**Hand-over after the site visit: low-deck roller conveyor AGV, 500 kg**

The buyer is an integrator who will fit these to one customer's packing hall and wants to copy the vehicle to later sites. About 60 a year. It is a battery vehicle that docks beside a roller conveyor and takes a pallet on or off sideways. A mid-priced product: cost counts, but reliability counts more.

Fixed by the site:
- Conveyor tops are 240 mm above the floor, with stations on both sides of the aisle.
- Pallets are 1,200 x 1,000 mm, up to 500 kg, and come on with the 1,200 side leading. Bottom boards are 22 mm thick.
- Magnetic guide tape, 30 mm wide, is already laid. Stations exchange signals by optical data link.
- Dry indoor concrete, with unevenness up to 8 mm and ramps up to 2 degrees.

What they need:
- No larger than 2,700 x 1,500 x 600 mm, and no more than 550 kg empty, for their service hoist.
- It drives both ways, moves sideways into a station, and turns on the spot within a 3 m circle.
- At least 35 m/min laden; stops within 10 mm of the station mark.
- A pallet is across within 20 seconds, and can't roll off on the way, even with the power gone.
- Eight hours on one charge.
- People on foot share the aisles, so ISO 3691-4 applies. The integrator does the site risk assessment and can mark floor zones at stations.
- If it dies in the aisle, staff must be able to push it away without tools, even with a flat main battery.
- The integrator's own fitters will service it. They want to reach the electrics without unplugging half the vehicle.

Processes and suppliers are open.

The designer's answer:

**What the site asks, in numbers**

I budget 400 kg for the empty vehicle. My estimate by groups comes nearer 460, so I work the loads with that: 960 kg laden. On the 2 degree ramp gravity takes 960 x 9.81 x sin 2° = 330 N, and rolling at 2% another 190 N. The pallet weighs 4.9 kN. The worst moment for balance is when its middle crosses the vehicle's edge.

**A 240 mm deck leaves no room for a steered wheel**

Rollers of 60 mm with their tops at 240 leave 180 mm beneath. A 200 mm drive wheel doesn't fit there, let alone its steering bearing. So the deck is sunk between two cabinets, with a steered drive unit in each, 1,800 mm apart on the centre line. The length comes to 2,390 mm.

Two fixed wheels driven at different speeds would fit under the rollers, but can't move sideways. Four Mecanum wheels could, but each must carry about 240 kg and keep its grip on uneven concrete.

**Six contacts on an uneven floor**

Four 100 mm castors carry the pallet. The drive wheels are sprung, so their grip doesn't depend on the load. Each unit slides ±10 mm on four 20 mm posts. A swing arm of 200 mm would be simpler, but would tilt the steering axis by 3 degrees over that travel.

Four springs of 4 mm wire, pressed from 130 to 85 mm, give 4 x 5.8 x 45 = 1.04 kN. With the unit's own weight a wheel has 1.4 kN, falling to about 1.2 kN in a 10 mm dip. Sleeves 185 mm long spread the tilting force: at 450 N of drive the bushes see about 3.2 times that, so at a friction of 0.1 they hold back some 145 N.

The springs must not lift the castors. Castors then keep 4.5 - 2.8 = 1.7 kN, which rights the vehicle with 1.7 x 0.485 = 0.82 kN m, less 0.17 for the battery on one side. Half a pallet on the edge tips with 2.45 x 0.15 = 0.37 kN m. But if the deck stands above the conveyor, the whole pallet rests there briefly: 4.9 x 0.15 = 0.74 kN m, over the 0.65 left, and the vehicle leans. Softer springs or ballast have to be worked out.

**Driving and steering**

- **Traction.** A 400 W servo beside each wheel and a 40:1 reducer inside it give 45 N m, or 900 N from both wheels, against 520 N on the ramp. At 40 m/min the motor turns 2,550 rpm of its 3,000. The reducer is rated 100 N m; the motor's peak is 90.
- **Steering.** Turning a standing 70 mm tyre takes about 0.7 x 1,640 x 0.07 / 4 = 20 N m. The drive gives 80 N m through 40:1 and a 24-tooth pinion on the 120-tooth slewing bearing. Its range is ±110 degrees, enough for sideways travel.
- **Brakes.** Each holds 2 x 40 = 80 N m at the wheel. Together they stop the laden vehicle from 40 m/min in 0.13 m on the level, if the tyre finds a friction of 0.57.

The unit's leads rise through the slewing bearing's 80 mm bore into a free loop of 800 mm. At full lock it twists 140 degrees per metre.

**The roller deck**

Eleven rollers lie along the vehicle at 114.2 mm pitch, so at least eight are under a pallet. One 200 W gearmotor drives the first, and short 08B chains pass the motion on. Motors in every roller would mean eleven drivers and sets of leads. The deck pulls 25 / 0.03 = 830 N, against about 250 N of rolling resistance, at 11 m/min.

The shafts drop into slotted combs, which set height and chain centres without adjustment. Short 40 mm edge rollers carry the pallet to within 30 mm of the vehicle's side at their axes. Guide rails stand 1,220 mm apart, which gives the pallet the 10 mm each way that docking may be off, and flare by 33 mm at their ends.

**Keeping the pallet aboard**

A blade at each side rises 44 mm, to 32 mm above the rollers: more than a 22 mm board. A screw actuator under it has 128 mm of height, of which the stroke leaves 84 for nut, bearings and motor. A crank of 22 mm throw in a slot of the blade works inside the side tube instead. Both ends of the stroke are dead centres, so the blade stays up without power. Freeing it from a leaning pallet takes 900 N x 0.022 = 20 N m; the motor gives 26. Outside the tube the blade's bar keeps 25 mm from rollers, sill, tube and lugs, for fingers. Its rods would pass a whole sill at 13 mm, so the sill is cut down to the tube beside each, 54 mm wide, which leaves 25 mm there too. A small load sensor misses this: the blade passes it at 6 mm and its screw heads at 4 mm, which the risk assessment has to cover. The sensor must be moved; where it still sees the pallet has to be worked out. The bar's two screw heads pass a roller at 23.6 mm, so they must be sunk into the bar.

**Frame and hoods at sixty a year**

This volume pays for no press tools, so nearly everything is sawn, laser cut, folded and welded. The rollers span the deck themselves and land their load on folded rails, up to 233 mm inside the castors' wheels when these trail outward. That bends the side tubes with 2.45 x 0.233 = 0.57 kN m. Even if one 100 x 50 x 4 tube takes it all, its weakest section, at the stop rods' holes, sees about 32 MPa. An 8 mm floor plate between the cabinets would weigh 115 kg where the tubes weigh about 30, and would use up the 550 kg.

Welding pulls the frame, so the four pads under the drive units are milled in one plane afterwards. Fork cheeks are milled aluminium; hubs and axles are turned C45. Hoods are mostly 1.5 mm sheet. Motors, reducers, slewing bearings, castors, battery, sensors and controllers are bought.

**People, cables and a dead vehicle**

Each end has a laser scanner in a slot, a sensing bumper and a stop button. The flanks have no sensor for people. Sideways travel and turning on the spot are therefore held to 0.3 m/s in marked zones with 0.5 m of room to escape. At a station the conveyor closes that room, so each flank needs a sensing edge; its depth and the docking speed have to be worked out, it widens the gap to the conveyor, and it must leave free the optical link's window and the sill's cuts beside the blade's rods, where it would stand 16 mm from them.

Two lidded ducts run under the rollers, and a tray behind each rail takes leads across the wheel well. A button on the rear hood opens both brakes from its own 24 V battery while it is held.

**Building and servicing it**

The frame is welded, milled and painted, then gets castors, ducts, stops and rollers. Each drive unit is built on the bench, lowered in and screwed to its pads. Scanners, trays and battery follow, and the hoods last. A hood has no doors: the fitter takes off the ledge and two screws inside the scanner slot, and lifts it with its leads still plugged in. The brake-side cheek comes off along the axle to change a tyre.

**Verdict against the note**

- **Size:** met, 2,390 x 1,330 x 542 mm, the last over the battery gauge, within 2,700 x 1,500 x 600. The flanks' sensing edges may add up to 85 mm a side.
- **Mass:** met on paper, about 460 kg of 550; to be weighed.
- **Deck height, pallet and payload:** the first two met by layout, 240 mm and 1,220 between the guides. Even three rollers alone carry 500 kg: 4.9 / 3 x 1.33 / 4 = 0.54 kN m each, 106 MPa in S235. The edge rollers' 15 mm shafts have yet to be worked out under a whole pallet.
- **Turning circle:** met, 2.67 m of 3 over the bumpers. **Both ways and sideways:** met, with a scanner at each end and ±110 degrees of steering for the 90 needed.
- **Speed:** met, 40 m/min for 35.
- **Guide tape and data link:** a tape sensor at each end and side, an optical link at each side, 148 mm above the floor and 300 mm off the middle; to be tested with the stations, whose links must face them there.
- **Floor:** not shown. Castors can roll 55 mm inside the drive wheel's axle, so a ramp's end adds 55 x tan 2° = 2 mm to the 8, which takes all of the ±10 mm travel. Longer posts, for tyre wear too, have to be worked out. On a 2 degree crest the middle sinks up to 16 mm, and if the crest is also uneven, 16 + 8 = 24 mm. Under the side tubes the optical links' screws would hang at 20 mm and touch, so the links stand on the tubes and look out through windows in the sills. Tape sensors 35 mm high would hang at 25 mm under the stop motors; these are 25 mm high and hang at 35 mm, like the tag reader, with 11 mm to spare. Their reading from there has to be tested.
- **Stopping within 10 mm:** to be tested.
- **Transfer:** met on paper, about 14 s of 20: 7 for 1.3 m at 11 m/min, 2 for both blade strokes and the rest for a slow approach to the blade.
- **Load held without power:** the dead centres and the gearbox's friction keep the blades up, as their motors have no brake; to be tested on a rough floor.
- **Eight hours:** 48 x 80 / 400 = 9.6 h at the estimated mean draw; to be tested. Aged to 80%, the battery gives only 7.7 h, so it must grow to 84 Ah.
- **ISO 3691-4:** to be assessed on site. It depends on the marked zones and, at the stations, on the flanks' sensing edges.
- **Pushing by hand:** the release works with a flat main battery; the vehicle rolls only the way its drive wheels point, and the force is to be tested. If they stand crosswise, it must first be turned on the spot, which takes 2.67 m of free floor; if they stand aslant, it keeps to one slanting line or one circle and can't follow the aisle. Staff must be able to straighten the wheels by hand from outside, without tools; how has to be worked out.
- **Service access:** met in the cabinets, though every job there starts with lifting a hood. The stop drives, side junctions and optical links lie under the rollers; a way to reach them without stripping the deck must be found.
- **Cost:** not costed. **Reliability:** not shown; the life of chains, bearings and looms is still to be worked out.

One more weak spot: in a 10 mm dip the brakes need a friction of 0.85, as the bushes hold back 0.26 kN, so a tyre may slide there and lengthen the stop. I therefore set the scanners' fields for that longer stop, measured laden and down the ramp on the first vehicle; until then it doesn't drive among people.

To the buyer: the model that follows doesn't have five changes yet: the flanks' sensing edges, a place for the load sensors clear of the blades, sunk heads for the blades' screws, the 84 Ah battery, and the hand steering. They hold up its release, and so do the measured stop for the scanners' fields and the points still open above.

design.py (build123d, millimetres) builds the pieces and their assembly, and ends with product, the parts list, where each made piece names the folder of its shop programs. Its other words: bodies: what moves as one, the first standing still; joins: how the copies of a body hold; joints: a tree, each at 0 in the pose drawn; stops: copies that meet at the end of a range; loops: pins that close a linkage; couples: gears, screws, belts and cables; rolls: how it runs on the floor; springs: their two ends; cables: drawn only; order: each copy with the way it comes from, and how far; show: about six seconds of the product at work; along: threaded on before the wire is fixed; carries: the load of its use; yearly: how many are made in a year; spec: the ratings, loads, sizes and flows of such a product; drives: what moves each axis; tools: tool points with their payload. Part 1 of 5:

FILE: design.py
"""Low-deck roller conveyor AGV with two steered drive wheels, for 500 kg.

X is the way of travel, with the front at -X. What both ends or both sides share is drawn for +X or +Y and turned
half round. The sheets of frame and hood take the vehicle's middle on the floor as their origin.
"""

from math import acos, asin, atan2, copysign, cos, degrees, hypot, pi, radians, sin, sqrt, tan

from build123d import *


# Body
HALF_WIDTH = 665
FLOOR_GAP = 40
SILL_Z, LEDGE_Z, TOP_Z = 200, 305, 540
LEDGE_X, HOOD_X, RIDGE_X, NOSE_X = 683, 780, 932, 1150
BOW_R, CORNER_R, SHOULDER_R, RIDGE_R = 5500, 35, 25, 60
SLOPE = 20
SKIN, SEAM = 1.5, 1
BOW_X = NOSE_X - BOW_R
CORNER_Y = HALF_WIDTH - CORNER_R
CORNER_X = BOW_X + sqrt((BOW_R - CORNER_R) ** 2 - CORNER_Y**2)
BLEND = degrees(atan2(CORNER_Y, CORNER_X - BOW_X))
SLOT_X, SLOT_LOW, SLOT_HIGH = 1089, 80, 160
SLOT_WALL_T, SLOT_ROOF_T = 2, 3
POCKET, POCKET_Z, POCKET_X = 75, 382, 1115
LIGHT_LENGTH, LIGHT_WIDTH, LIGHT_Z, LIGHT_ANGLE = 150, 8, 300, 40
LIP, EYE_LENGTH, EYE_HEIGHT, EYE_Y, EYE_Z = 30, 140, 12, 550, 293
LEDGE_SCREWS = [(769, 155 * k) for k in range(-4, 5)]
HOOD_FLANGE_X = 752
BUMPER_DEPTH, BUMPER_HEIGHT, CARRIER_DEPTH, CARRIER_BACK = 45, 25, 12, 5
BUMPER_Z = FLOOR_GAP + BUMPER_HEIGHT / 2
BUMPER_ARC = 2 * degrees(asin(HALF_WIDTH / (BOW_R + BUMPER_DEPTH)))
BUMPER_SCREW_ANGLES, BUMPER_LEAD_ANGLE, LEAD_HOLE = [3 * k for k in range(-2, 3)], -2, 8
BUMPER_LEAD_AT = (1097, -90)  # the lead rises at the back of the scanner slot, behind the scanner's field
EDGE_STOP_ANGLES, EDGE_FOOT_ARC = [side * (BUMPER_ARC / 2 - 0.1) for side in (-1, 1)], BUMPER_ARC - 0.28
BEAM_T, BEAM_HALF, BEAM_GAP, BEAM_NOTCH = 4, 620, 0.5, (40, 180)

# Controls on the hood; u runs down the slope from the ridge
FRONT_SCREEN = (113, (146, 200), 9, (87, 154))  # u, face, height of the bezel, glass
REAR_SCREEN = (160, (88, 146), 14, (54, 95))  # 4.3 inch
SCREEN_LAP, SCREEN_DEPTH, SCREEN_SCREWS, GLASS_SINK = 4, 30, [(0, -45), (0, 45)], 2.5
BUTTON_U, BUTTON_Y, BUTTON_HOLE = 117, 597, 22.3
GAUGE_X, GAUGE, GAUGE_CUTOUT = 841, (37, 60), (29, 52)
SCANNER_X, SCANNER, SCANNER_LOW, SCANNER_TOP = 1111, 60, 86, 200
SCANNER_SCREWS, SCANNER_THREAD = [(-8, 185), (16, 185)], 8  # in each of its sides
BRACKET_T, BRACKET_LOW, BRACKET_REACH, BRACKET_SCREWS, LEVEL_SLOT = 3, 174, 48, [(-15, 223), (15, 223)], 3  # 3 degrees of pitch and roll each way
BAY_HALF, BAY_X, BAY_R, TONGUE_T = 38, 1144, 4, 2  # the hood lifts off past the scanner by this bay in the slot's floor, wall and roof
JUNCTION_AT, EVALUATOR_AT = (1108, 200), (1108, -310)
ANTENNA_AT, ANTENNA_D, ANTENNA_DEPTH, RELEASE_AT, FLUSH = (170, -330), 62, 20, (170, 450), 1.5  # both lie flush in the rear slope
HOOD_SCREWS, HOOD_TAB_T = [(-230, 132), (230, 132)], 4  # reached through the scanner slot

# Frame
SILL_T = 3
TUBE_W, TUBE_H, TUBE_WALL, TUBE_R = 50, 100, 4, 8
TUBE_OUT = HALF_WIDTH - SILL_T
TUBE_IN, TUBE_TOP = TUBE_OUT - TUBE_W, FLOOR_GAP + TUBE_H
END_PLATE_T, END_WINDOW_W, END_WINDOW_YS, END_WINDOW_ZS = 6, 150, (85, 260, 435), (60, 118)
FRAME_X = SLOT_X - SLOT_WALL_T - END_PLATE_T
PORTAL_HALF, PORTAL_LINTEL, PORTAL_TOP = 58, 208, 238
CROSS_X, CROSS_W, CROSS_H, CROSS_WALL = 250, 40, 60, 2
RAIL_X, RAIL_T, RAIL_FOOT, RAIL_FLANGE_X = 686, 4, 40, 776
RAIL_BACK, RAIL_TOP = RAIL_X + RAIL_T, LEDGE_Z - 2 * SKIN
VENT_YS, VENT_ZS = [(10, 335), (365, 510), (585, 640)], (248, 276)
DECK_T, DECK_IN, CABLE_WINDOW = 8, 214, (710, 770, 250, 430)
DECK_Z = TUBE_TOP + DECK_T
DUCT_Y, DUCT_W, DUCT_H, DUCT_HALF = 310, 90, 40, 640
DUCT_Z, DUCT_T, LID_RIM, LID_EXIT_Y = FLOOR_GAP + CROSS_H, 1, 10, 325
LID_Z = DUCT_Z + DUCT_T + DUCT_H
PORT_Z, PORT_W, PORT_H, LID_EXIT_D = 118, 84, 34, 28
CROSS_TRAY_HALF, CROSS_TRAY_W, CROSS_TRAY_Z, CROSS_TRAY_H, TIE_PITCH = 280, 40, 243, 26, 130
CROSS_TRAY_SCREWS = [(y, 285) for y in (-240, 0, 240)]
WALL_Y, WALL_T, WALL_TOP, WALL_LIP, WALL_TAB, WALL_GROMMET = 264.5, 1.5, 370, 12, 24, (1055, 300)
WALL_SCREWS = [(784, 244), (1016, 244)]
CASTOR_AT, CASTOR_D, CASTOR_W, CASTOR_TRAIL, CASTOR_PLATE_T = (880, 520), 100, 40, 35, 5
CASTOR_HOLES = [(x, y) for x in (-52.5, 52.5) for y in (-40, 40)]

# Roller deck; the chain is ISO 606 08B-1
TRANSFER_Z = 240
CHAIN_PITCH, CHAIN_ROLLER, CHAIN_SPAN, CHAIN_SLACK = 12.7, 8.51, 9, 0.1
SPROCKET_TEETH, SPROCKET_D, SPROCKET_W, SPROCKET_NECK = 14, 62, 7, 42
SPROCKET_R = CHAIN_PITCH / 2 / sin(pi / SPROCKET_TEETH)
ROLLERS, ROLLER_D, ROLLER_WALL = 11, 60, 2
ROLLER_PITCH = CHAIN_SPAN * CHAIN_PITCH - CHAIN_SLACK
ROLLER_Z = TRANSFER_Z - ROLLER_D / 2
ROLLER_YS = [ROLLER_PITCH * (k - ROLLERS // 2) for k in range(ROLLERS)]
SHAFT_D, SHAFT_PLAY, SHAFT_THREAD, SPACER, SPACER_D, END_FLOAT, BEARING_GAP = 15, 0.04, 20, 29.5, 20, 0.5, 9
CIRCLIP_T, GROOVE_D, GROOVE_W = 1, 14.3, 1.1  # DIN 471
FLATS, FLAT_LENGTH, SHAFT_END_GAP = 12, 12, 3  # the gap at the front rail takes up the welded frame's tolerance
COMB_T, COMB_HALF, COMB_ZS, COMB_PLAY, COMB_LEAD_IN = 8, 608, (192, 222), 0.2, 3
SHAFT_LENGTH, COMB_X = 2 * RAIL_X - SHAFT_END_GAP, RAIL_X - COMB_T
ROLLER_BEARING, EDGE_BEARING, SEAT_STEP = (15, 35, 11), (15, 28, 7), 2  # 6202 and 6902
BEARING_X, EDGE_BEARING_X = COMB_X - BEARING_GAP, RAIL_X - END_FLOAT - SPACER
HEAD_X, HEAD_SPIGOT, HEAD_FLANGE, ROW_XS = 620, 10, 5, (645, 665)
CAP_GAP, CAP_LIP, CAP_LENGTH, EDGE_CAP_LENGTH, SEAT_RELIEF, SPIGOT_PLAY = 5, 3, 28, 36, 0.5, 0.2
CAP_X, EDGE_CAP_X = COMB_X - CAP_GAP, RAIL_X - CAP_GAP
EDGE_D, EDGE_Y = 40, 635
EDGE_Z = TRANSFER_Z - EDGE_D / 2
LUG_X, LUG_Z, LUG_T, LUG_R, LUG_FOOT, EDGE_SHAFT_X = 200, 213, 6, 26, 44, 178
LUG_HOLES = [(-33, -9), (-33, 9)]
GUIDE_X, GUIDE_Z, GUIDE, GUIDE_WALL, GUIDE_R, GUIDE_HALF, GUIDE_FLARE = 625, 265, 30, 2, 3, 560, 18  # 1220 inside, for an ISO 6780 pallet of 1200
FLARE_RUN = HALF_WIDTH - GUIDE_WALL - GUIDE_HALF
GUIDE_POST_Y, GUIDE_POST_W, GUIDE_POST_T = 3.5 * ROLLER_PITCH, 50, 20
GUIDE_POST_X = GUIDE_X - (GUIDE - GUIDE_POST_T) / 2
FOOT_Z, FOOT_T, FOOT_SCREW_Z, FOOT_SCREW_YS = 166, 8, 124, (-14, 14)
GUARD_X, GUARD_HALF, GUARD_LOW, GUARD_TOP, GUARD_T, PAN_LIP_Z = 631, 612, 170, 248, 2, 186
GUARD_SCREWS, PAN_SCREWS = [(y, 234) for y in (-450, 0, 450)], [(y, 157) for y in (-330, 75, 520)]

# Deck drive
DRIVE_TILT = 2 * 360 / SPROCKET_TEETH
DECK_MOTOR_Y = ROLLER_YS[0] + ROLLER_PITCH * cos(radians(DRIVE_TILT))
DECK_MOTOR_Z = ROLLER_Z - ROLLER_PITCH * sin(radians(DRIVE_TILT))
DECK_MOTOR_X, DECK_MOTOR_PCD, DECK_SHAFT_D, MOTOR_PLATE_T, TENSION = 620, 104, 15, 6, 8
PILLARS, PILLAR_D = [(DECK_MOTOR_Y + y, DECK_MOTOR_Z + z) for y, z in ((-58, -35), (58, -35), (58, 35))], 16
WELL_YS, WELL_Z, MOTOR_PLATE_TOP = (-606, -432), 56, 190
DRIVE_HUB, DRIVE_HUB_D, DRIVE_SCREW_Z = 23, 36, 15

# Load stops. The crank works inside the side tube, and outside it the blade keeps 25 from roller, sill, tube and lugs (ISO 13854, fingers); its screw heads pass a roller at 23.6 until they are sunk.
BLADE_LENGTH, BLADE_LOW, BLADE_TOP, BLADE_T, FINGER_GAP = 305, 168, 228, 8, 25
BLADE_Y = TUBE_OUT - FINGER_GAP - BLADE_T
THROW, CRANK_Z, CRANK_T, CRANK_GAP, CRANK_HUB_R, STOP_SHAFT_D = 22, 92, 12, 1.5, 18, 14
STROKE, OVERRUN = 2 * THROW, 2  # the raised blade stands 32 over the rollers; the crank passes both dead centres clear of the end stops
CRANK_BEARING, PIN_HEAD_D, PIN_HEAD = (10, 26, 8), 14, 2  # 6000
PIN_D, PIN_HOLE = CRANK_BEARING[0] + 0.005, CRANK_BEARING[0] - 0.02  # k5 in the bearing; the crank is reamed under size
PIN_LENGTH = CRANK_T + CRANK_GAP + CRANK_BEARING[2]
YOKE_HALF, YOKE_LOW, YOKE_PLAY, YOKE_GAP = 62, FLOOR_GAP + TUBE_WALL + OVERRUN, 0.3, 2
CRANK_WINDOW = (-YOKE_HALF - YOKE_GAP, YOKE_HALF + YOKE_GAP, 54, 131)
DOG_X, DOG_FLATS, DOG_HEAD = -49, 16, 6.4
DOG_Z = TUBE_TOP - TUBE_WALL - DOG_FLATS / 2 - STROKE - OVERRUN
ROD_XS, ROD_D, ROD_PLAY, ROD_LAP, STOP_BUSH_D, BUSH_FLANGE_D, BUSH_FLANGE = (-110, 110), 20, 0.15, 22, 25, 30, 3
ROD_Y, ROD_LENGTH = BLADE_Y + ROD_D / 2, BLADE_LOW + ROD_LAP - FLOOR_GAP
SILL_NOTCH = 27  # each side of a rod, which keeps 25 from the sill too
BLADE_SCREWS = [(x, BLADE_LOW + ROD_LAP / 2) for x in ROD_XS]
STOP_PLATE_T, STOP_PLATE_HALF, STOP_MOTOR_D, STOP_MOTOR_PILOT, STOP_MOTOR_PCD = 6, 90, 62, 40, 52
STOP_PLATE_Y, STOP_PLATE_SCREWS = TUBE_IN - STOP_PLATE_T, [(x, z) for x in (-78, 78) for z in (72, 118)]
STOP_TORQUE = 26  # N m: 0.38 at 100:1
STOP_SWITCHES, STOP_SWITCH_NOSE = [(DOG_X, DOG_Z + lift) for lift in (0, STROKE)], 15.5  # each faces the dog's head at 1 mm

# Steer-drive unit, about its steering axis on the floor
UNIT_X = 900
WHEEL_D, WHEEL_W, RIM_D, BAND_T, RIM_PLAY, RIM_FLANGE, RIM_PCD = 200, 70, 150, 5, 0.06, 6, 130
AXLE_Z = WHEEL_D / 2
WEB_IN, WEB_OUT, HUB_PILOT, HUB_PCD, STUB_FLANGE, STUB_PILOT = -16, -24, 40, 50, 6, 3.5
MAIN_BEARING, MAIN_BEARING_Y = (90, 115, 13), 12  # 61818
STUB_BEARING = (25, 52, 15)  # 6205
RING_SLIP, BEARING_FLOAT = 0.03, 1  # the standing ring of each wheel bearing slides in, clear of its shoulder; the reducer's output flange places the wheel
SEAL = (95, 115, 9)
CHEEK_Y, CHEEK_T, CHEEK_R, CHEEK_HALF, NOTCH_W, NOTCH_H = 40, 18, 55, 62, 48, 26
SERVO, SERVO_PILOT, SERVO_PCD, SERVO_SHAFT_D, SERVO_LENGTH = 60, 50, 70, 14, 110  # 60 mm servo flange
REDUCER_PCD, SUN_D, HUB_RATIO = 76, 10, 40
BRAKE_D, BRAKE_LENGTH, BRAKE_PCD, COVER_PCD, COVER_WALL = 84, 32, 70, 60, 3
SKIM = 0.5  # what facing or grinding takes off a plate
BASE_TOP, BASE_T, BASE_R = 238, 12 - SKIM, 112
BASE_Z = BASE_TOP - BASE_T
TYRE_GUARD_T, TYRE_GUARD_DROP, TYRE_GUARD_W, TYRE_GUARD_FLAT, TYRE_GUARD_FLAP, TYRE_GUARD_ANGLE = 1.5, 18, 76, 132, 65, 55
TYRE_GUARD_Z, TYRE_GUARD_SCREWS = BASE_Z - TYRE_GUARD_DROP, [(54, 20), (-54, -20)]
MODULE, RING_TEETH, PINION_TEETH, PICKUP_TEETH, BACKLASH = 2, 120, 24, 20, 0.15
RING_BORE, RING_RACE, RING_H, RING_STEP, TEETH_W = 80, 169, 30, 6, 22
TEETH_Z = BASE_TOP + RING_STEP
INNER_PCD, OUTER_PCD, CABLE_GUIDE_PCD, RING_SINK = 138, 200, 104, 9
DOWELS = [(-34, 49), (34, 49)]  # in the motor cheek only: the brake cheek comes off along the axle, and then the tyre
DOWEL_D, DOWEL_LENGTH, DOWEL_LEAD_IN = 6, 30, 0.6
DIAMOND_SHANK_D, DIAMOND_HEAD_D = DOWEL_D + 0.03, DOWEL_D - 0.05  # the second pin: tight in the cheek, free in base plate and slewing bearing
DIAMOND_LAND, DIAMOND_W = 1, 5  # the holes' distance may be 0.13 off each way
PINION_X, PINION_SINK, WASHER_D, WASHER_T = MODULE * (RING_TEETH + PINION_TEETH) / 2, 7, 26, 6
STEER_PILOT, STEER_PCD, STEER_RANGE = 40, 52, 110
ENCODER_ANGLE, ENCODER_PILOT, ENCODER_PCD = 36, 20, 30
ENCODER_R = MODULE * (RING_TEETH + PICKUP_TEETH) / 2
PICKUP_W, PICKUP_HUB, PICKUP_HUB_D, PICKUP_SCREW_Z = 10, 10, 22, 15
SWITCH_ANGLES = [180 + side * (STEER_RANGE + 7) for side in (-1, 0, 1)]  # the edge of the dog's head trips a limit switch just past the range
BUFFER_ANGLES = [180 + side * (STEER_RANGE + 19) for side in (-1, 1)]  # the dog meets a bolt head just past each limit switch
RING_SEAT, RING_SEAT_HALF = 1, 120
FLOAT_Z, FLOAT_T, TRAVEL = TEETH_Z + RING_H - RING_SEAT, 10, 10
POST_X, POST_Y, POST_D, POST_PLAY, POST_THREAD, LOBE_R = 80, 195, 20, 0.1, 22, 25
POSTS = [(POST_X, POST_Y), (-POST_X, POST_Y), (-POST_X, -POST_Y), (POST_X, -POST_Y)]
POST_BUSH_D, POST_BUSH_LENGTH, POST_BUSH_FLANGE = 23, 20, 1.5  # ISO 3547
SLEEVE_D, SLEEVE_WALL, SLEEVE_LENGTH = 30, 4, 185
PAD_T, PAD_STOCK, PAD_HALF, PAD_YS = 4.5, 1.5, 90, (218, 258)  # the stock takes up the welded frame's error
POST_FOOT_T, POST_FOOT_HALF, POST_FOOT_YS, SWING_R = 8 - SKIM, 100, (177, 262), 190
PAD_Z = DECK_Z + PAD_T
POST_Z, POST_LENGTH = PAD_Z + POST_FOOT_T, SLEEVE_LENGTH + 2 * (POST_BUSH_FLANGE + TRAVEL)
SLEEVE_Z = POST_Z + TRAVEL + POST_BUSH_FLANGE
BRIDGE_Z, BRIDGE_T = POST_Z + POST_LENGTH, 6
BRIDGE_TOP, BRIDGE_SCREWS = BRIDGE_Z + BRIDGE_T, [(x, 245) for x in (-70, 0, 70)]
SPRING_D, SPRING_WIRE, SPRING_COILS, SPRING_FREE = 42, 4, 8, 130  # four springs and the unit's weight put 1.4 kN on a wheel
SPRING_Z = FLOAT_Z + FLOAT_T
SPRING_FITTED = BRIDGE_Z - SPRING_Z
JACKS, JACK_GAP = [(0, POST_Y), (0, -POST_Y)], TRAVEL + 2  # in the workshop they lift a wheel clear, and the vehicle stands on its castors
LOOM_D, BRIDGE_BORE, GROMMET_WALL, CABLE_GUIDE_T = 18, 50, 4, 3
CLIP_X, CLIP_Y, CLIP_T, CLIP_ARM = -40, 165, 3, 25
CLIP_Z = BRIDGE_TOP + CLIP_T + LOOM_D / 2

# Electrics
TRAY_XS, TRAY_YS, TRAY_T, TRAY_RISE, TRAY_FOOT = (780, 1074), (268, 656), 2, 20, 24
TRAY_X, TRAY_Y, TRAY_Z = sum(TRAY_XS) / 2, sum(TRAY_YS) / 2, DECK_Z + TRAY_RISE
TRAY_SCREWS = [(x, y) for x in (TRAY_XS[0] + 11, TRAY_XS[1] - 11) for y in (342, 582)]
BATTERY, STRAP_W, STRAP_R = (240, 380, 260), 40, 3
EAR, EAR_T = 12, 3
CASES = {  # length, width, height, sockets
    "Servo drive": (170, 44, 100, 10), "Stop driver": (66, 50, 30, 4), "Brake relay": (66, 24, 60, 4), "Terminal block": (190, 36, 45, 11),
    "Contactor": (56, 50, 70, 5), "Precharge resistor": (70, 30, 25, 2), "Precharge relay": (66, 24, 60, 3), "Fuse": (70, 30, 35, 2), "Converter": (110, 60, 40, 2),
    "Deck driver": (100, 70, 45, 4), "Release battery": (76, 70, 70, 4), "Sounder": (56, 56, 40, 1), "Controller": (200, 140, 55, 6), "Safety controller": (210, 110, 70, 18),
    "Radio": (90, 60, 30, 2), "Hood junction": (190, 30, 25, 10), "Edge evaluator": (70, 30, 25, 2), "Side junction": (136, 26, 20, 8),
}
BOTH_TRAYS = [("Servo drive", TRAY_X, 296), ("Servo drive", TRAY_X, 348), ("Brake relay", 855, 392), ("Stop driver", 855, 438), ("Terminal block", TRAY_X, 488)]
POWER_TRAY = [("Contactor", 1000, 564), ("Contactor", 1000, 624), ("Fuse", 880, 525), ("Precharge resistor", 880, 562), ("Precharge relay", 995, 522), ("Converter", 880, 615)]
DRIVE_TRAY = [("Deck driver", 875, 580), ("Release battery", 994, 552), ("Sounder", 1000, 622)]
CONTROL_TRAY = [("Controller", TRAY_X, -350), ("Safety controller", TRAY_X, -490), ("Radio", 905, -595)]
ON_ROOF = {"Hood junction": JUNCTION_AT, "Edge evaluator": EVALUATOR_AT}
BOARD, BOARD_T, BOARD_AT, STANDOFF = (120, 80), 1.6, (980, 425), 10
BOARD_HOLES = [(x, y) for x in (-55, 0, 55) for y in (-35, 35)]
ROW_Y, BOARD_GAP, BOARD_COVER_T, BOARD_COVER_RISE, ENTRY = 31, 2, 1, 25, (98, 10)
BOARD_PLUGS = {name: (x, side * ROW_Y) for side, row in ((1, {"supply": -43, "photocell 1": -30, "photocell 2": -15, "tape": 15, "hood": 35}),
                                                         (-1, {"stop driver": -41, "side": -18, "bus in": 13, "bus out": 26, "sounder": 39})) for name, x in row.items()}
BOARD_COVER_SCREWS = [BOARD_HOLES[0], BOARD_HOLES[-1]]
LOAD_SENSOR, LOAD_SCREW_XS, EDGE_SENSOR_Z, DECK_SENSOR_Z = (32, 20, 11), (-10, 10), 154, 84
DECK_SENSOR_Y = -1.5 * ROLLER_PITCH
PHOTOCELL, PHOTOCELL_Z, PHOTOCELL_SCREW_YS = (21, 32, 40), 266, (-10, 10)
TAPE_SENSOR, TAPE_Z, TAPE_SCREW_XS, TAPE_SCREW_Z, TAPE_PAD_T = (160, 30, 25), 35, (-60, 60), 50, 5
LINK_AT, LINK, LINK_SCREW_XS = (-300, 640), (30, 24, 16), (-9, 9)
READER, READER_SCREW_Z, READER_SCREW_YS = (35, 80, 55), 80, (-28, 28)
SIDE_BOX_AT, SOCKET_H = (-CROSS_X, 470), 8

RING_PRESS, BUSH_PRESS = 0.016, 0.06  # on the diameter
CLINCH_HOLE, RIVET_NUT_HOLE = 5.4, 6  # for M4 nuts in 2 mm walls
CLEARANCE = {3: 3.4, 4: 4.5, 5: 5.5, 6: 6.6, 8: 9, 10: 11}
PITCH = {3: 0.5, 4: 0.7, 5: 0.8, 6: 1, 8: 1.25, 10: 1.5}
TAP_DRILL = {3: 2.5, 4: 3.3, 5: 4.2, 6: 5, 8: 6.8, 10: 8.5}
KEY = {12: (4, 1.8), 14: (5, 2.3), 15: (5, 2.3)}  # DIN 6885: width, depth in the hub
KEY_R = 0.5
EDGE_BREAK = 0.3  # on the cut edges of pieces that are too long for the tumbler

UP, DOWN = (Align.CENTER, Align.CENTER, Align.MIN), (Align.CENTER, Align.CENTER, Align.MAX)
CUT = Mode.SUBTRACT
SLOPE_PLANE = Plane((RIDGE_X, 0, TOP_Z), (cos(radians(SLOPE)), 0, -sin(radians(SLOPE))), (sin(radians(SLOPE)), 0, cos(radians(SLOPE))))


# Features that many pieces share

def polar(radius, angle):
    return radius * cos(radians(angle)), radius * sin(radians(angle))


def circle_of(count, diameter, first=0):
    return [polar(diameter / 2, first + 360 * k / count) for k in range(count)]


def around(centre, spots):
    return [(centre[0] + x, centre[1] + y) for x, y in spots]


def block(xs, ys, zs, mode=Mode.ADD):
    with Locations((sum(xs) / 2, sum(ys) / 2, sum(zs) / 2)):
        Box(abs(xs[1] - xs[0]), abs(ys[1] - ys[0]), abs(zs[1] - zs[0]), mode=mode)


def boss(plane, diameter, height, spots=((0, 0),)):
    with Locations(*[plane.location * Pos(*spot) for spot in spots]):
        Cylinder(diameter / 2, height, align=UP)


def holes(plane, spots, diameter, depth):
    """Round holes from the plane into the piece, against its normal."""
    with Locations(*[plane.location * Pos(*spot) for spot in spots]):
        Cylinder(diameter / 2, depth, align=DOWN, mode=CUT)


def tapped(plane, spots, size, depth):
    """Blind threads, drilled three pitches deeper."""
    holes(plane, spots, size, depth)
    holes(plane, spots, TAP_DRILL[size], depth + 3 * PITCH[size])


def keyway(bore, low, high, mode=CUT, play=0.0, radius=0.0):
    width, depth = KEY[bore]
    with BuildSketch(Plane.XY.offset(low)) as section:
        Rectangle(bore / 2 + depth - 4 * play, width - 2 * play, align=(Align.MIN, Align.CENTER))
        if radius:
            fillet(section.vertices().group_by(Axis.X)[-1], radius)
    extrude(section.sketch, high - low, mode=mode)


def key(shaft, low, high):
    keyway(shaft, low, high, Mode.ADD, 0.03, KEY_R)


def half_section(*corners):
    """The half section of a turned piece from (radius, z) or (radius, z, chamfer)."""
    points = []
    for before, corner, after in zip(corners[-1:] + corners[:-1], corners, corners[1:] + corners[:1]):
        here = Vector(*corner[:2])
        points += [here + (Vector(*other[:2]) - here).normalized() * corner[2] for other in (before, after)] if corner[2:] else [here]
    with BuildSketch(Plane.XZ) as section:
        Polygon(*points, align=None)
    return section.sketch


def folded(plane, corners, thickness, radii):
    """The section of a folded sheet: the metal lies right of the corners; radii are inside the bends."""
    face = [Vector(*corner) for corner in corners]
    ways = [(b - a).normalized() for a, b in zip(face, face[1:])]
    rights = [Vector(way.Y, -way.X) for way in ways]
    back = [point + (a + b) * thickness / (1 + a.dot(b)) for point, a, b in zip(face, rights[:1] + rights, rights + rights[-1:])]
    radii = radii if isinstance(radii, list) else [radii] * (len(face) - 2)
    with BuildSketch(plane) as section:
        Polygon(*back, *reversed(face), align=None)
        for k, radius in enumerate(radii, 1):
            inner, outer = (face, back) if ways[k - 1].cross(ways[k]).Z > 0 else (back, face)
            fillet(section.vertices().sort_by_distance(outer[k])[0], radius + thickness)
            fillet(section.vertices().sort_by_distance(inner[k])[0], radius)
    return section.sketch


def hull(plane, circles):
    """The outline that a band makes round circles (x, y, radius), listed anticlockwise."""
    normals = [degrees(atan2(b[1] - a[1], b[0] - a[0]) - acos((a[2] - b[2]) / hypot(b[0] - a[0], b[1] - a[1])))
               for a, b in zip(circles, circles[1:] + circles[:1])]
    on = lambda circle, angle: Vector(*circle[:2]) + Vector(*polar(circle[2], angle))
    with BuildSketch(plane) as outline:
        with BuildLine():
            for circle, following, start, end in zip(circles, circles[1:] + circles[:1], normals[-1:] + normals, normals):
                ThreePointArc(on(circle, start), on(circle, start + (end - start) % 360 / 2), on(circle, end))
                Line(on(circle, end), on(following, end))
        make_face()
    return outline.sketch


def box_section(plane, width, height, wall, radius):
    with BuildSketch(plane) as section:
        RectangleRounded(width, height, radius)
        RectangleRounded(width - 2 * wall, height - 2 * wall, radius - wall, mode=CUT)
    return section.sketch


def gear_section(teeth):
    """Involute teeth of 20 degrees, one of them on +X; under the base circle a fillet runs to the root."""
    pitch_r = MODULE * teeth / 2
    base_r, tip_r, root_r = pitch_r * cos(radians(20)), pitch_r + MODULE, pitch_r - 1.25 * MODULE
    involute = lambda r: tan(acos(base_r / r)) - acos(base_r / r)
    half = lambda r: degrees((pi * MODULE - BACKLASH) / 4 / pitch_r + involute(pitch_r) - involute(r))
    filleted = base_r > root_r
    spans = [(base_r, pitch_r), (pitch_r, tip_r)] if filleted else [(root_r, tip_r)]
    root_half = half(base_r) + degrees(0.3 * MODULE / root_r) if filleted else half(root_r)
    with BuildLine() as tooth:
        for side in (-1, 1):
            for low, high in spans:
                ThreePointArc(*[polar(r, side * half(r)) for r in (low, (low + high) / 2, high)])
            if filleted:
                TangentArc(polar(base_r, side * half(base_r)), polar(root_r, side * root_half), tangent=polar(-1, side * half(base_r)))
        RadiusArc(polar(tip_r, -half(tip_r)), polar(tip_r, half(tip_r)), -tip_r)
        RadiusArc(polar(root_r, root_half), polar(root_r, 360 / teeth - root_half), -root_r)
    return Face(Wire([edge.rotate(Axis.Z, 360 * k / teeth) for k in range(teeth) for edge in tooth.edges()]))


def sprocket_section(plane):
    """Teeth for the 08B chain, with a roller's seat on +Y."""
    seat, step, tip_r = CHAIN_ROLLER / 2 + 0.1, 360 / SPROCKET_TEETH, SPROCKET_D / 2
    flank = CHAIN_PITCH - seat
    tip = step - degrees(acos((tip_r**2 + SPROCKET_R**2 - flank**2) / (2 * tip_r * SPROCKET_R)))
    with BuildSketch(plane) as outline:
        with BuildLine():
            for middle in (90 + step * k for k in range(SPROCKET_TEETH)):
                centre = Vector(*polar(SPROCKET_R, middle))
                ends = [centre + (Vector(*polar(SPROCKET_R, middle + side * step)) - centre).normalized() * seat for side in (-1, 1)]
                ThreePointArc(ends[0], polar(SPROCKET_R - seat, middle), ends[1])
                RadiusArc(polar(tip_r, middle - tip), ends[0], -flank)
                RadiusArc(ends[1], polar(tip_r, middle + tip), -flank)
                RadiusArc(polar(tip_r, middle + tip), polar(tip_r, middle + step - tip), -tip_r)
        make_face()
    return outline.sketch


def windows(plane, spans, radius, depth):
    """Round-cornered openings (u0, u1, v0, v1) through a plate."""
    with BuildSketch(plane) as openings:
        for u0, u1, v0, v1 in spans:
            with Locations(((u0 + u1) / 2, (v0 + v1) / 2)):
                RectangleRounded(abs(u1 - u0), abs(v1 - v0), radius)
    extrude(openings.sketch, depth, both=True, mode=CUT)


def break_edges(sheet, thickness, size):
    """Outline and openings are brushed round on both faces at the bench, between laser and brake; size 0 leaves the blank as cut."""
    if size:
        cut = sheet.faces().filter_by(lambda face: 2 * face.area < thickness * sum(edge.length for edge in face.edges()))
        rims = set(cut.edges())
        fillet([edge for face in sheet.faces() - cut for edge in face.edges() if edge in rims and not edge.is_closed], size)


# Hoods, ledges and bumpers

def hood_plan(inset=SKIN):
    """The hood's outline on the floor: straight sides, round corners and the bow."""
    corner = CORNER_R - inset
    with BuildSketch() as plan:
        with BuildLine():
            for side in (-1, 1):
                on = lambda angle: Vector(CORNER_X, side * CORNER_Y) + Vector(*polar(corner, side * angle))
                Polyline((HOOD_X, 0), (HOOD_X, side * (HALF_WIDTH - inset)), on(90))
                ThreePointArc(on(90), on(45), on(BLEND))
            ThreePointArc(on(BLEND), (NOSE_X - inset, 0), (on(BLEND).X, -on(BLEND).Y))
        make_face()
    return plan.sketch


def slope_z(x):
    return TOP_Z - (x - RIDGE_X) * tan(radians(SLOPE))


def light_plane(side):
    return Plane((CORNER_X, side * CORNER_Y, LIGHT_Z), (0, 0, 1), (*polar(1, side * LIGHT_ANGLE), 0))


def bumper_plane(angle, radius):
    return Plane(Vector(BOW_X, 0, BUMPER_Z) + Vector(*polar(radius, angle)), (0, 0, 1), (*polar(-1, angle), 0))


def make_hood_wrap(edge_break=EDGE_BREAK):
    """Sides and bowed face in one rolled sheet, with the scanner slot, switch recess and light slots."""
    far = NOSE_X + 10
    with BuildPart() as room:
        extrude(hood_plan(), TOP_Z + 10, dir=(0, 0, 1))
        with BuildSketch(Plane.XZ) as side:
            Polygon((HOOD_X, FLOOR_GAP), (far, FLOOR_GAP), (far, slope_z(far)), (RIDGE_X, TOP_Z), (HOOD_X, TOP_Z), align=None)
            fillet(side.vertices().sort_by_distance((HOOD_X, TOP_Z))[0], SHOULDER_R)
            fillet(side.vertices().sort_by_distance((RIDGE_X, TOP_Z))[0], RIDGE_R)
        extrude(amount=HALF_WIDTH + 10, both=True, mode=Mode.INTERSECT)
        block((SLOT_X, far), (-HALF_WIDTH, HALF_WIDTH), (SLOT_LOW, SLOT_HIGH), CUT)
        block((POCKET_X, far), (-POCKET / 2, POCKET / 2), (POCKET_Z - POCKET / 2, POCKET_Z + POCKET / 2), CUT)
    skin = [face for face in room.faces() if face.area > 5000 and abs(face.normal_at().Z) < 0.01 and face.bounding_box().size.X > 1
            and face.bounding_box().max.Z > SLOT_HIGH]
    with BuildPart() as wrap:
        add(Solid.thicken(Shell(skin), SKIN))
        with BuildSketch(light_plane(-1), light_plane(1)):
            SlotOverall(LIGHT_LENGTH, LIGHT_WIDTH + 0.4)
        extrude(amount=CORNER_R + 5, mode=CUT)
        if edge_break:  # outer rim, foot, the scanner slot's lips and the openings; the other edges lie in seams
            rim = wrap.edges().sort_by_distance(((HOOD_X + RIDGE_X) / 2, HALF_WIDTH, TOP_Z))[0]
            lips = wrap.edges().filter_by(Plane.XY).filter_by_position(Axis.Z, 0, SLOT_HIGH + SKIN)
            openings = [edge for face in wrap.faces() for edge in face.inner_wires().edges()]
            fillet([edge for edge in (rim, *lips, *openings) if edge.length > 2 * SKIN], edge_break)
    return wrap.part


def make_apron(edge_break=EDGE_BREAK):
    """The strip of the bow under the scanner slot; it carries the bumper."""
    with BuildPart() as apron:
        with BuildSketch(Plane.XY.offset(FLOOR_GAP)):
            with BuildLine():
                arcs = [ThreePointArc(*around((BOW_X, 0), [polar(radius, k * BLEND) for k in (-1, 0, 1)])) for radius in (BOW_R - SKIN, BOW_R)]
                for end in (0, 1):
                    Line(arcs[0] @ end, arcs[1] @ end)
            make_face()
        extrude(amount=SLOT_LOW - FLOOR_GAP, dir=(0, 0, 1))
        for angle in BUMPER_SCREW_ANGLES:
            holes(bumper_plane(angle, BOW_R - 5), [(0, 0)], CLEARANCE[4], 10)
        holes(bumper_plane(BUMPER_LEAD_ANGLE, BOW_R - 5), [(0, 0)], LEAD_HOLE, 10)
        break_edges(apron, SKIN, edge_break)
    return apron.part


def hood_top(screen, edge_break, gauge=False, ports=()):
    """Flange, inner wall, flat top and slope in one sheet, welded into the wrap and ground flush."""
    far, flange_z = NOSE_X + 10, RAIL_TOP + SKIN
    corners = [(HOOD_FLANGE_X, flange_z), (HOOD_X, flange_z), (HOOD_X, TOP_Z), (RIDGE_X, TOP_Z), (far, slope_z(far))]
    with BuildPart() as room:
        extrude(hood_plan(), TOP_Z + 100, dir=(0, 0, 1))
        split(bisect_by=SLOPE_PLANE, keep=Keep.BOTTOM)
    with BuildPart() as top:
        extrude(folded(Plane.XZ, corners, SKIN, [SKIN, SHOULDER_R - SKIN, RIDGE_R - SKIN]), HALF_WIDTH - SKIN, both=True)
        with BuildSketch(SLOPE_PLANE):
            with Locations((250, 0)):
                Rectangle(300, 2 * HALF_WIDTH)
            add(SLOPE_PLANE.to_local_coords(room.faces().filter_by(SLOPE_PLANE)[0]), mode=CUT)
            with Locations((screen[0], 0)):
                Rectangle(*[side - 2 * SCREEN_LAP for side in screen[1]])
            with Locations((BUTTON_U, -BUTTON_Y), (BUTTON_U, BUTTON_Y)):
                Circle(BUTTON_HOLE / 2)
            for spot, diameter in ports:
                with Locations(spot):
                    Circle(diameter / 2)
        extrude(amount=5, both=True, mode=CUT)
        for side in (-1, 1):  # the flange clears the sills
            block((HOOD_FLANGE_X, HOOD_X + SKIN), (side * (TUBE_OUT - SEAM), side * HALF_WIDTH), (RAIL_TOP, LEDGE_Z + SKIN), CUT)
        holes(Plane.XY.offset(flange_z), LEDGE_SCREWS, 7, SKIN)  # oversize, under the ledge
        if gauge:
            with Locations((GAUGE_X, 0, TOP_Z)):
                Box(*GAUGE_CUTOUT, SKIN, align=DOWN, mode=CUT)
        break_edges(top, SKIN, edge_break)
    return top.part


def make_front_hood_top(edge_break=EDGE_BREAK):
    return hood_top(FRONT_SCREEN, edge_break, gauge=True)


def make_rear_hood_top(edge_break=EDGE_BREAK):
    return hood_top(REAR_SCREEN, edge_break, ports=[(RELEASE_AT, BUTTON_HOLE), (ANTENNA_AT, ANTENNA_D + 0.5)])


def slot_plate(thickness):
    with BuildPart() as plate:
        extrude(hood_plan(), thickness, dir=(0, 0, 1))
        split(bisect_by=Plane.YZ.offset(SLOT_X - SLOT_WALL_T))
        windows(Plane.XY, [(FRAME_X, BAY_X, -BAY_HALF, BAY_HALF)], BAY_R, thickness)
    return plate.part


def make_slot_floor(edge_break=EDGE_BREAK):
    with BuildPart() as floor:
        add(slot_plate(SKIN))
        holes(Plane.XY.offset(SKIN), [BUMPER_LEAD_AT], LEAD_HOLE, SKIN)
        break_edges(floor, SKIN, edge_break)
    return floor.part


def ear_spots(centre, length, along=(1, 0)):
    return [(centre[0] + side * along[0] * (length + EAR) / 2, centre[1] + side * along[1] * (length + EAR) / 2) for side in (-1, 1)]


ROOF_EARS = [spot for name, at in ON_ROOF.items() for spot in ear_spots(at, CASES[name][0], (0, 1))]


def make_slot_roof():
    with BuildPart() as roof:
        add(slot_plate(SLOT_ROOF_T))
        holes(Plane.XY.offset(SLOT_ROOF_T), ROOF_EARS, 4, SLOT_ROOF_T)
        holes(Plane.XY.offset(SLOT_ROOF_T), [BUMPER_LEAD_AT], LEAD_HOLE, SLOT_ROOF_T)
    return roof.part


def make_slot_wall():
    """From the scanner's bay to one side of the hood."""
    side = CORNER_Y + sqrt((CORNER_R - SKIN) ** 2 - (SLOT_X - CORNER_X) ** 2)
    with BuildPart() as wall:
        block((-SLOT_WALL_T / 2, SLOT_WALL_T / 2), (BAY_HALF, side), (SLOT_LOW, SLOT_HIGH))
        with BuildSketch(Plane.YZ):
            with Locations(HOOD_SCREWS[1]):
                SlotOverall(10, 7)
        extrude(amount=SLOT_WALL_T, both=True, mode=CUT)
    return wall.part


def make_slot_tongue():
    """Welded to the end plate, it fills the bay in the slot's floor."""
    with BuildPart() as tongue:
        with BuildSketch() as outline:
            Rectangle(BAY_X - SEAM - FRAME_X - END_PLATE_T, 2 * (BAY_HALF - SEAM), align=(Align.MIN, Align.CENTER))
            fillet(outline.vertices().group_by(Axis.X)[-1], BAY_R - SEAM)
        extrude(amount=TONGUE_T)
    return tongue.part


def make_hood_tab():
    """Stands the hood on the frame until its screws are in."""
    with BuildPart() as tab:
        with BuildSketch() as outline:
            Rectangle(20, 36, align=(Align.MAX, Align.CENTER))
            fillet(outline.vertices().group_by(Axis.X)[0], 6)
        extrude(amount=HOOD_TAB_T)
    return tab.part


def pan_sides(plane, inside, length, height, thickness, radius):
    half = inside / 2
    extrude(folded(plane, [(-half, height), (-half, 0), (half, 0), (half, height)], thickness, radius), length / 2, both=True)


def make_switch_pocket():
    depth, side = BOW_X + sqrt((BOW_R - SKIN) ** 2 - (POCKET / 2 + SKIN) ** 2) - POCKET_X, POCKET - 2 * SKIN
    with BuildPart() as pocket:
        for plane in (Plane.XZ, Plane.YZ):
            pan_sides(plane, POCKET, side, depth, SKIN, SKIN)
        holes(Plane.XY, [(0, 0)], BUTTON_HOLE, SKIN)
    return pocket.part


def make_ledge(edge_break=EDGE_BREAK, slits=False):
    with BuildPart() as ledge:
        extrude(folded(Plane.XZ, [(LEDGE_X, LEDGE_Z - LIP), (LEDGE_X, LEDGE_Z), (HOOD_X - 2 * SEAM, LEDGE_Z)], SKIN, SKIN), TUBE_OUT - 0.5, both=True)
        with BuildSketch(Plane.YZ.offset(LEDGE_X)):
            with Locations((-EYE_Y, EYE_Z), (EYE_Y, EYE_Z)):
                SlotOverall(EYE_LENGTH, EYE_HEIGHT)
        extrude(amount=SKIN, mode=CUT)
        with BuildSketch(Plane.XY.offset(LEDGE_Z)):
            with Locations(*LEDGE_SCREWS):
                Circle(CLEARANCE[4] / 2)
            if slits:
                with Locations((LEDGE_X + 9, -EYE_Y), (LEDGE_X + 9, EYE_Y)):
                    SlotOverall(EYE_LENGTH, 3, rotation=90)
            else:
                with Locations(((LEDGE_X + HOOD_X) / 2, 0)):
                    Circle(4)
        extrude(amount=-SKIN, mode=CUT)
        break_edges(ledge, SKIN, edge_break)
    return ledge.part


def make_front_ledge(edge_break=EDGE_BREAK):
    return make_ledge(edge_break, slits=True)


def make_rear_ledge(edge_break=EDGE_BREAK):
    return make_ledge(edge_break)


def carrier_outline():
    """A C-channel: u outward from the hood's face, v upward from the bumper's middle."""
    half = [(0, BUMPER_HEIGHT / 2), (CARRIER_DEPTH, BUMPER_HEIGHT / 2), (CARRIER_DEPTH, 7), (CARRIER_DEPTH - 2, 7), (CARRIER_DEPTH - 2, 10), (CARRIER_BACK, 10)]
    return half + [(u, -v) for u, v in reversed(half)]


def bumper_section(angle):
    return Plane(bumper_plane(angle, BOW_R).origin, (*polar(1, angle), 0), (*polar(1, angle - 90), 0))


BOW_AXIS, BUMPER_START = Axis((BOW_X, 0, 0), (0, 0, 1)), bumper_section(-BUMPER_ARC / 2)


def make_bumper_carrier():
    with BuildPart() as carrier:
        with BuildSketch(BUMPER_START):
            Polygon(*reversed(carrier_outline()), align=None)
        revolve(axis=BOW_AXIS, revolution_arc=BUMPER_ARC)
        for angle in BUMPER_SCREW_ANGLES + EDGE_STOP_ANGLES:
            holes(bumper_plane(angle, BOW_R - 1), [(0, 0)], 4, CARRIER_BACK + 2)
        holes(bumper_plane(BUMPER_LEAD_ANGLE, BOW_R - 1), [(0, 0)], LEAD_HOLE, CARRIER_BACK + 2)
    return carrier.part


def make_sensing_edge():
    """Hollow rubber with closed ends; its barbed foot snaps behind the carrier's lips, between two screw heads that keep it from sliding."""
    with BuildPart() as edge:
        with BuildSketch(BUMPER_START) as outline:
            with Locations((CARRIER_DEPTH, 0)):
                Rectangle(BUMPER_DEPTH - CARRIER_DEPTH, BUMPER_HEIGHT, align=(Align.MIN, Align.CENTER))
            fillet(outline.vertices().group_by(Axis.X)[-1], 4)
        revolve(axis=BOW_AXIS, revolution_arc=BUMPER_ARC)
        with BuildSketch(bumper_section(-EDGE_FOOT_ARC / 2)):
            foot = [(CARRIER_DEPTH + 1, 6.9), (CARRIER_DEPTH - 2, 6.9), (CARRIER_DEPTH - 2, 7.8), (CARRIER_BACK + 1, 6)]
            Polygon(*foot, *[(u, -v) for u, v in reversed(foot)], align=None)
        revolve(axis=BOW_AXIS, revolution_arc=EDGE_FOOT_ARC)
    return edge.part


def make_scanner_bracket():
    """A fork on the end plate's portal, whose face is x = 0. Each pair of screws has a pivot and a slot: for roll in the back, for pitch in the arms."""
    half, relief = SCANNER / 2, 3 * BRACKET_T
    pivot, swing = around((SCANNER_X - FRAME_X - END_PLATE_T, 0), SCANNER_SCREWS)
    corners = [(BRACKET_REACH, half), (BRACKET_T, half), (BRACKET_T, -half), (BRACKET_REACH, -half)]
    with BuildPart() as bracket:
        extrude(folded(Plane.XY.offset(BRACKET_LOW), corners, BRACKET_T, BRACKET_T), PORTAL_TOP - BRACKET_LOW, dir=(0, 0, 1))
        fillet(bracket.edges().filter_by(Axis.Y).group_by(Axis.X)[-1], 6)
        windows(Plane.XZ, [(-relief, relief, BRACKET_LOW - relief, PORTAL_LINTEL)], 2, SCANNER)
        for plane, size, (first, second), depth in ((Plane.XZ, 4, (pivot, swing), SCANNER), (Plane.YZ, 5, BRACKET_SCREWS, BRACKET_T)):
            with BuildSketch(plane):
                with Locations(first):
                    Circle(CLEARANCE[size] / 2)
                with Locations(second):
                    SlotCenterToCenter(LEVEL_SLOT, CLEARANCE[size], rotation=90)
            extrude(amount=depth, both=True, mode=CUT)
    return bracket.part


def screen_clamp(screen):
    with BuildPart() as clamp:
        pan_sides(Plane.YZ, screen[1][1] - 2 * SCREEN_LAP + 2, 40, SCREEN_DEPTH - SKIN, TRAY_T, TRAY_T)
        holes(Plane.XY, SCREEN_SCREWS, CLEARANCE[4], TRAY_T)
    return clamp.part


def make_front_screen_clamp():
    return screen_clamp(FRONT_SCREEN)


def make_rear_screen_clamp():
    return screen_clamp(REAR_SCREEN)


# Welded frame

def make_sill(edge_break=EDGE_BREAK):
    end = HOOD_X - SEAM
    with BuildPart() as sill:
        block((-end, end), (TUBE_OUT, HALF_WIDTH), (FLOOR_GAP, LEDGE_Z))
        block((-LEDGE_X, LEDGE_X), (TUBE_OUT, HALF_WIDTH), (SILL_Z, LEDGE_Z), CUT)
        for x in ROD_XS:
            block((x - SILL_NOTCH, x + SILL_NOTCH), (TUBE_OUT, HALF_WIDTH), (TUBE_TOP, SILL_Z), CUT)
        link = LINK[0] / 2  # the optical link looks out here
        windows(Plane.XZ.offset(-HALF_WIDTH), [(LINK_AT[0] - link, LINK_AT[0] + link, TUBE_TOP, TUBE_TOP + LINK[2])], 3, SILL_T + 1)
        break_edges(sill, SILL_T, edge_break)
    return sill.part


YOKE_SLOT = (*CRANK_WINDOW[:2], BLADE_Y - YOKE_GAP, BLADE_Y + BLADE_T + YOKE_GAP)
ROD_SPOTS = [(x, ROD_Y) for x in ROD_XS]
LUG_SCREWS = [(side * (LUG_X + x), EDGE_Y + y) for side in (1, -1) for x, y in LUG_HOLES]
LINK_SCREWS = around(LINK_AT, [(x, 0) for x in LINK_SCREW_XS])

def make_side_tube():
    """Its middle is the case of a load stop: the blade comes in by the slot, the crank by the window."""
    with BuildPart() as tube:
        extrude(box_section(Plane((0, TUBE_IN + TUBE_W / 2, FLOOR_GAP + TUBE_H / 2), (0, 1, 0), (1, 0, 0)), TUBE_W, TUBE_H, TUBE_WALL, TUBE_R), FRAME_X, both=True)
        holes(Plane.XY.offset(TUBE_TOP), LUG_SCREWS, 5, TUBE_WALL + 1)
        holes(Plane.XY.offset(TUBE_TOP), ROD_SPOTS, STOP_BUSH_D, TUBE_H)
        windows(Plane.XY.offset(TUBE_TOP), [YOKE_SLOT], 4, TUBE_WALL + 1)
        windows(Plane.XZ.offset(-TUBE_IN), [CRANK_WINDOW], 6, TUBE_WALL + 1)
        for across, outside in ((Axis.Z, -1), (Axis.Y, 0)):
            chamfer(tube.faces().sort_by(across)[outside].inner_wires().sort_by(SortBy.LENGTH)[-1].edges(), EDGE_BREAK)
        holes(Plane.XZ.offset(-TUBE_IN), STOP_PLATE_SCREWS, 6, TUBE_WALL + 1)
        holes(Plane.XY.offset(TUBE_TOP), LINK_SCREWS, 4, TUBE_WALL + 1)
    return tube.part


SIDE_BOX_EARS = ear_spots(SIDE_BOX_AT, CASES["Side junction"][0], (0, 1))
LOAD_SCREWS = [(x, 0) for x in LOAD_SCREW_XS]


def make_cross_tube():
    with BuildPart() as tube:
        extrude(box_section(Plane((0, 0, FLOOR_GAP + CROSS_H / 2), (1, 0, 0), (0, -1, 0)), CROSS_W, CROSS_H, CROSS_WALL, 2 * CROSS_WALL), TUBE_IN, both=True)
        holes(Plane.XY.offset(DUCT_Z), [(0, -DUCT_Y), (0, DUCT_Y), *[(0, -y) for _, y in SIDE_BOX_EARS]], RIVET_NUT_HOLE, CROSS_WALL + 1)
        holes(Plane.YZ.offset(CROSS_W / 2), [(y, READER_SCREW_Z) for y in READER_SCREW_YS], RIVET_NUT_HOLE, CROSS_WALL + 1)
        holes(Plane.YZ.offset(CROSS_W / 2), around((DECK_SENSOR_Y, DECK_SENSOR_Z), LOAD_SCREWS), RIVET_NUT_HOLE, CROSS_WALL + 1)
    return tube.part


SHAFT_SPOTS = [(y, ROLLER_Z) for y in ROLLER_YS] + [(-EDGE_Y, EDGE_Z), (EDGE_Y, EDGE_Z)]
FOOT_SCREWS = [(side * GUIDE_POST_Y + y, FOOT_SCREW_Z) for side in (-1, 1) for y in FOOT_SCREW_YS]
PHOTOCELL_SCREWS = [(side * EYE_Y + y, PHOTOCELL_Z) for side in (-1, 1) for y in PHOTOCELL_SCREW_YS]


def make_roller_rail(edge_break=EDGE_BREAK):
    """The cabinet's bulkhead: it carries the roller comb, the hood's flange and the ledge."""
    back = Plane.YZ.offset(RAIL_BACK)
    corners = [(RAIL_X - RAIL_FOOT, FLOOR_GAP + RAIL_T), (RAIL_X, FLOOR_GAP + RAIL_T), (RAIL_X, RAIL_TOP), (RAIL_FLANGE_X, RAIL_TOP)]
    with BuildPart() as rail:
        extrude(folded(Plane.XZ, corners, RAIL_T, RAIL_T + 1), TUBE_OUT, both=True)
        for side in (-1, 1):
            block((RAIL_X - RAIL_FOOT, RAIL_BACK), (side * TUBE_IN, side * TUBE_OUT), (FLOOR_GAP, TUBE_TOP), CUT)
            block((RAIL_X, RAIL_X + 45), (side * EYE_Y - 30, side * EYE_Y + 30), (EYE_Z - 15, RAIL_TOP), CUT)
        with BuildSketch(back):
            with Locations((-DUCT_Y, PORT_Z), (DUCT_Y, PORT_Z)):
                SlotOverall(PORT_W, PORT_H)
        extrude(amount=-RAIL_T, mode=CUT)
        windows(back, [(y - 65, y + 65, 80, 150) for y in (-150, 0, 150)], 20, RAIL_T)
        windows(back, [(side * y0, side * y1, *VENT_ZS) for side in (-1, 1) for y0, y1 in VENT_YS], 4, RAIL_T)
        holes(back, SHAFT_SPOTS + PILLARS, CLEARANCE[8], RAIL_T)
        holes(back, FOOT_SCREWS, CLEARANCE[6], RAIL_T)
        holes(back, PHOTOCELL_SCREWS + PAN_SCREWS + CROSS_TRAY_SCREWS, 4, RAIL_T)
        holes(back, GUARD_SCREWS, CLEARANCE[4], RAIL_T)
        holes(Plane.XY.offset(RAIL_TOP), LEDGE_SCREWS, 4, RAIL_T)
        break_edges(rail, RAIL_T, edge_break)
    return rail.part


def make_roller_comb():
    """The shafts' flats drop into its slots, which set the rollers' height and the chains' centres."""
    half, floor, (low, top) = (FLATS + COMB_PLAY) / 2, ROLLER_Z - (SHAFT_D - SHAFT_PLAY) / 2, COMB_ZS
    slot = [(half, floor), (half, top - COMB_LEAD_IN), (half + COMB_LEAD_IN, top)]
    with BuildPart() as comb:
        with BuildSketch(Plane.YZ.offset(COMB_X)):
            with Locations((0, (low + top) / 2)):
                RectangleRounded(2 * COMB_HALF, top - low, 4)
            with Locations(*[(y, 0) for y in ROLLER_YS]):
                Polygon(*slot, *[(-y, z) for y, z in reversed(slot)], align=None, mode=CUT)
        extrude(amount=COMB_T)
    return comb.part


def make_castor_deck(edge_break=EDGE_BREAK):
    top = Plane.XY.offset(DECK_T / 2)
    with BuildPart() as deck:
        block((RAIL_BACK, FRAME_X), (DECK_IN, TUBE_OUT - 12), (-DECK_T / 2, DECK_T / 2))
        windows(top, [CABLE_WINDOW, (810, 1045, 275, 435), (*CABLE_WINDOW[:2], 460, 590), (955, 1045, 465, 595)], 15, DECK_T)
        holes(top, [(CASTOR_AT[0] + x, CASTOR_AT[1] + y) for x, y in CASTOR_HOLES] + [(UNIT_X + x, y) for x, y in BRIDGE_SCREWS], 8, DECK_T)
        holes(top, TRAY_SCREWS, 6, DECK_T)
        holes(top, WALL_SCREWS, 5, DECK_T)
        break_edges(deck, DECK_T, edge_break)
    return deck.part


def make_seat_pad():
    """Carries a post foot. The pads are milled to one plane after the frame is welded."""
    with BuildPart() as pad:
        with BuildSketch():
            with Locations((0, sum(PAD_YS) / 2)):
                RectangleRounded(2 * PAD_HALF, PAD_YS[1] - PAD_YS[0], 6)
        extrude(amount=PAD_T)
        holes(Plane.XY.offset(PAD_T), BRIDGE_SCREWS, CLEARANCE[8], PAD_T)
    return pad.part


def make_end_plate(edge_break=EDGE_BREAK):
    """Its portal carries the scanner."""
    face, half = Plane.YZ.offset(END_PLATE_T), TUBE_OUT - 2
    with BuildPart() as plate:
        block((0, END_PLATE_T), (-half, half), (FLOOR_GAP, DECK_Z))
        block((0, END_PLATE_T), (-PORTAL_HALF, PORTAL_HALF), (DECK_Z, PORTAL_TOP))
        fillet(plate.edges().filter_by(Axis.X).group_by(Axis.Z)[-1], 15)
        windows(face, [(-BAY_HALF, BAY_HALF, SLOT_LOW, PORTAL_LINTEL)], BAY_R, END_PLATE_T)
        windows(face, [(side * y, side * (y + END_WINDOW_W), *END_WINDOW_ZS) for side in (-1, 1) for y in END_WINDOW_YS], 15, END_PLATE_T)
        holes(face, HOOD_SCREWS, 6, END_PLATE_T)
        holes(face, [(y, TAPE_SCREW_Z) for y in TAPE_SCREW_XS] + BRACKET_SCREWS, 5, END_PLATE_T)
        break_edges(plate, END_PLATE_T, edge_break)
    return plate.part
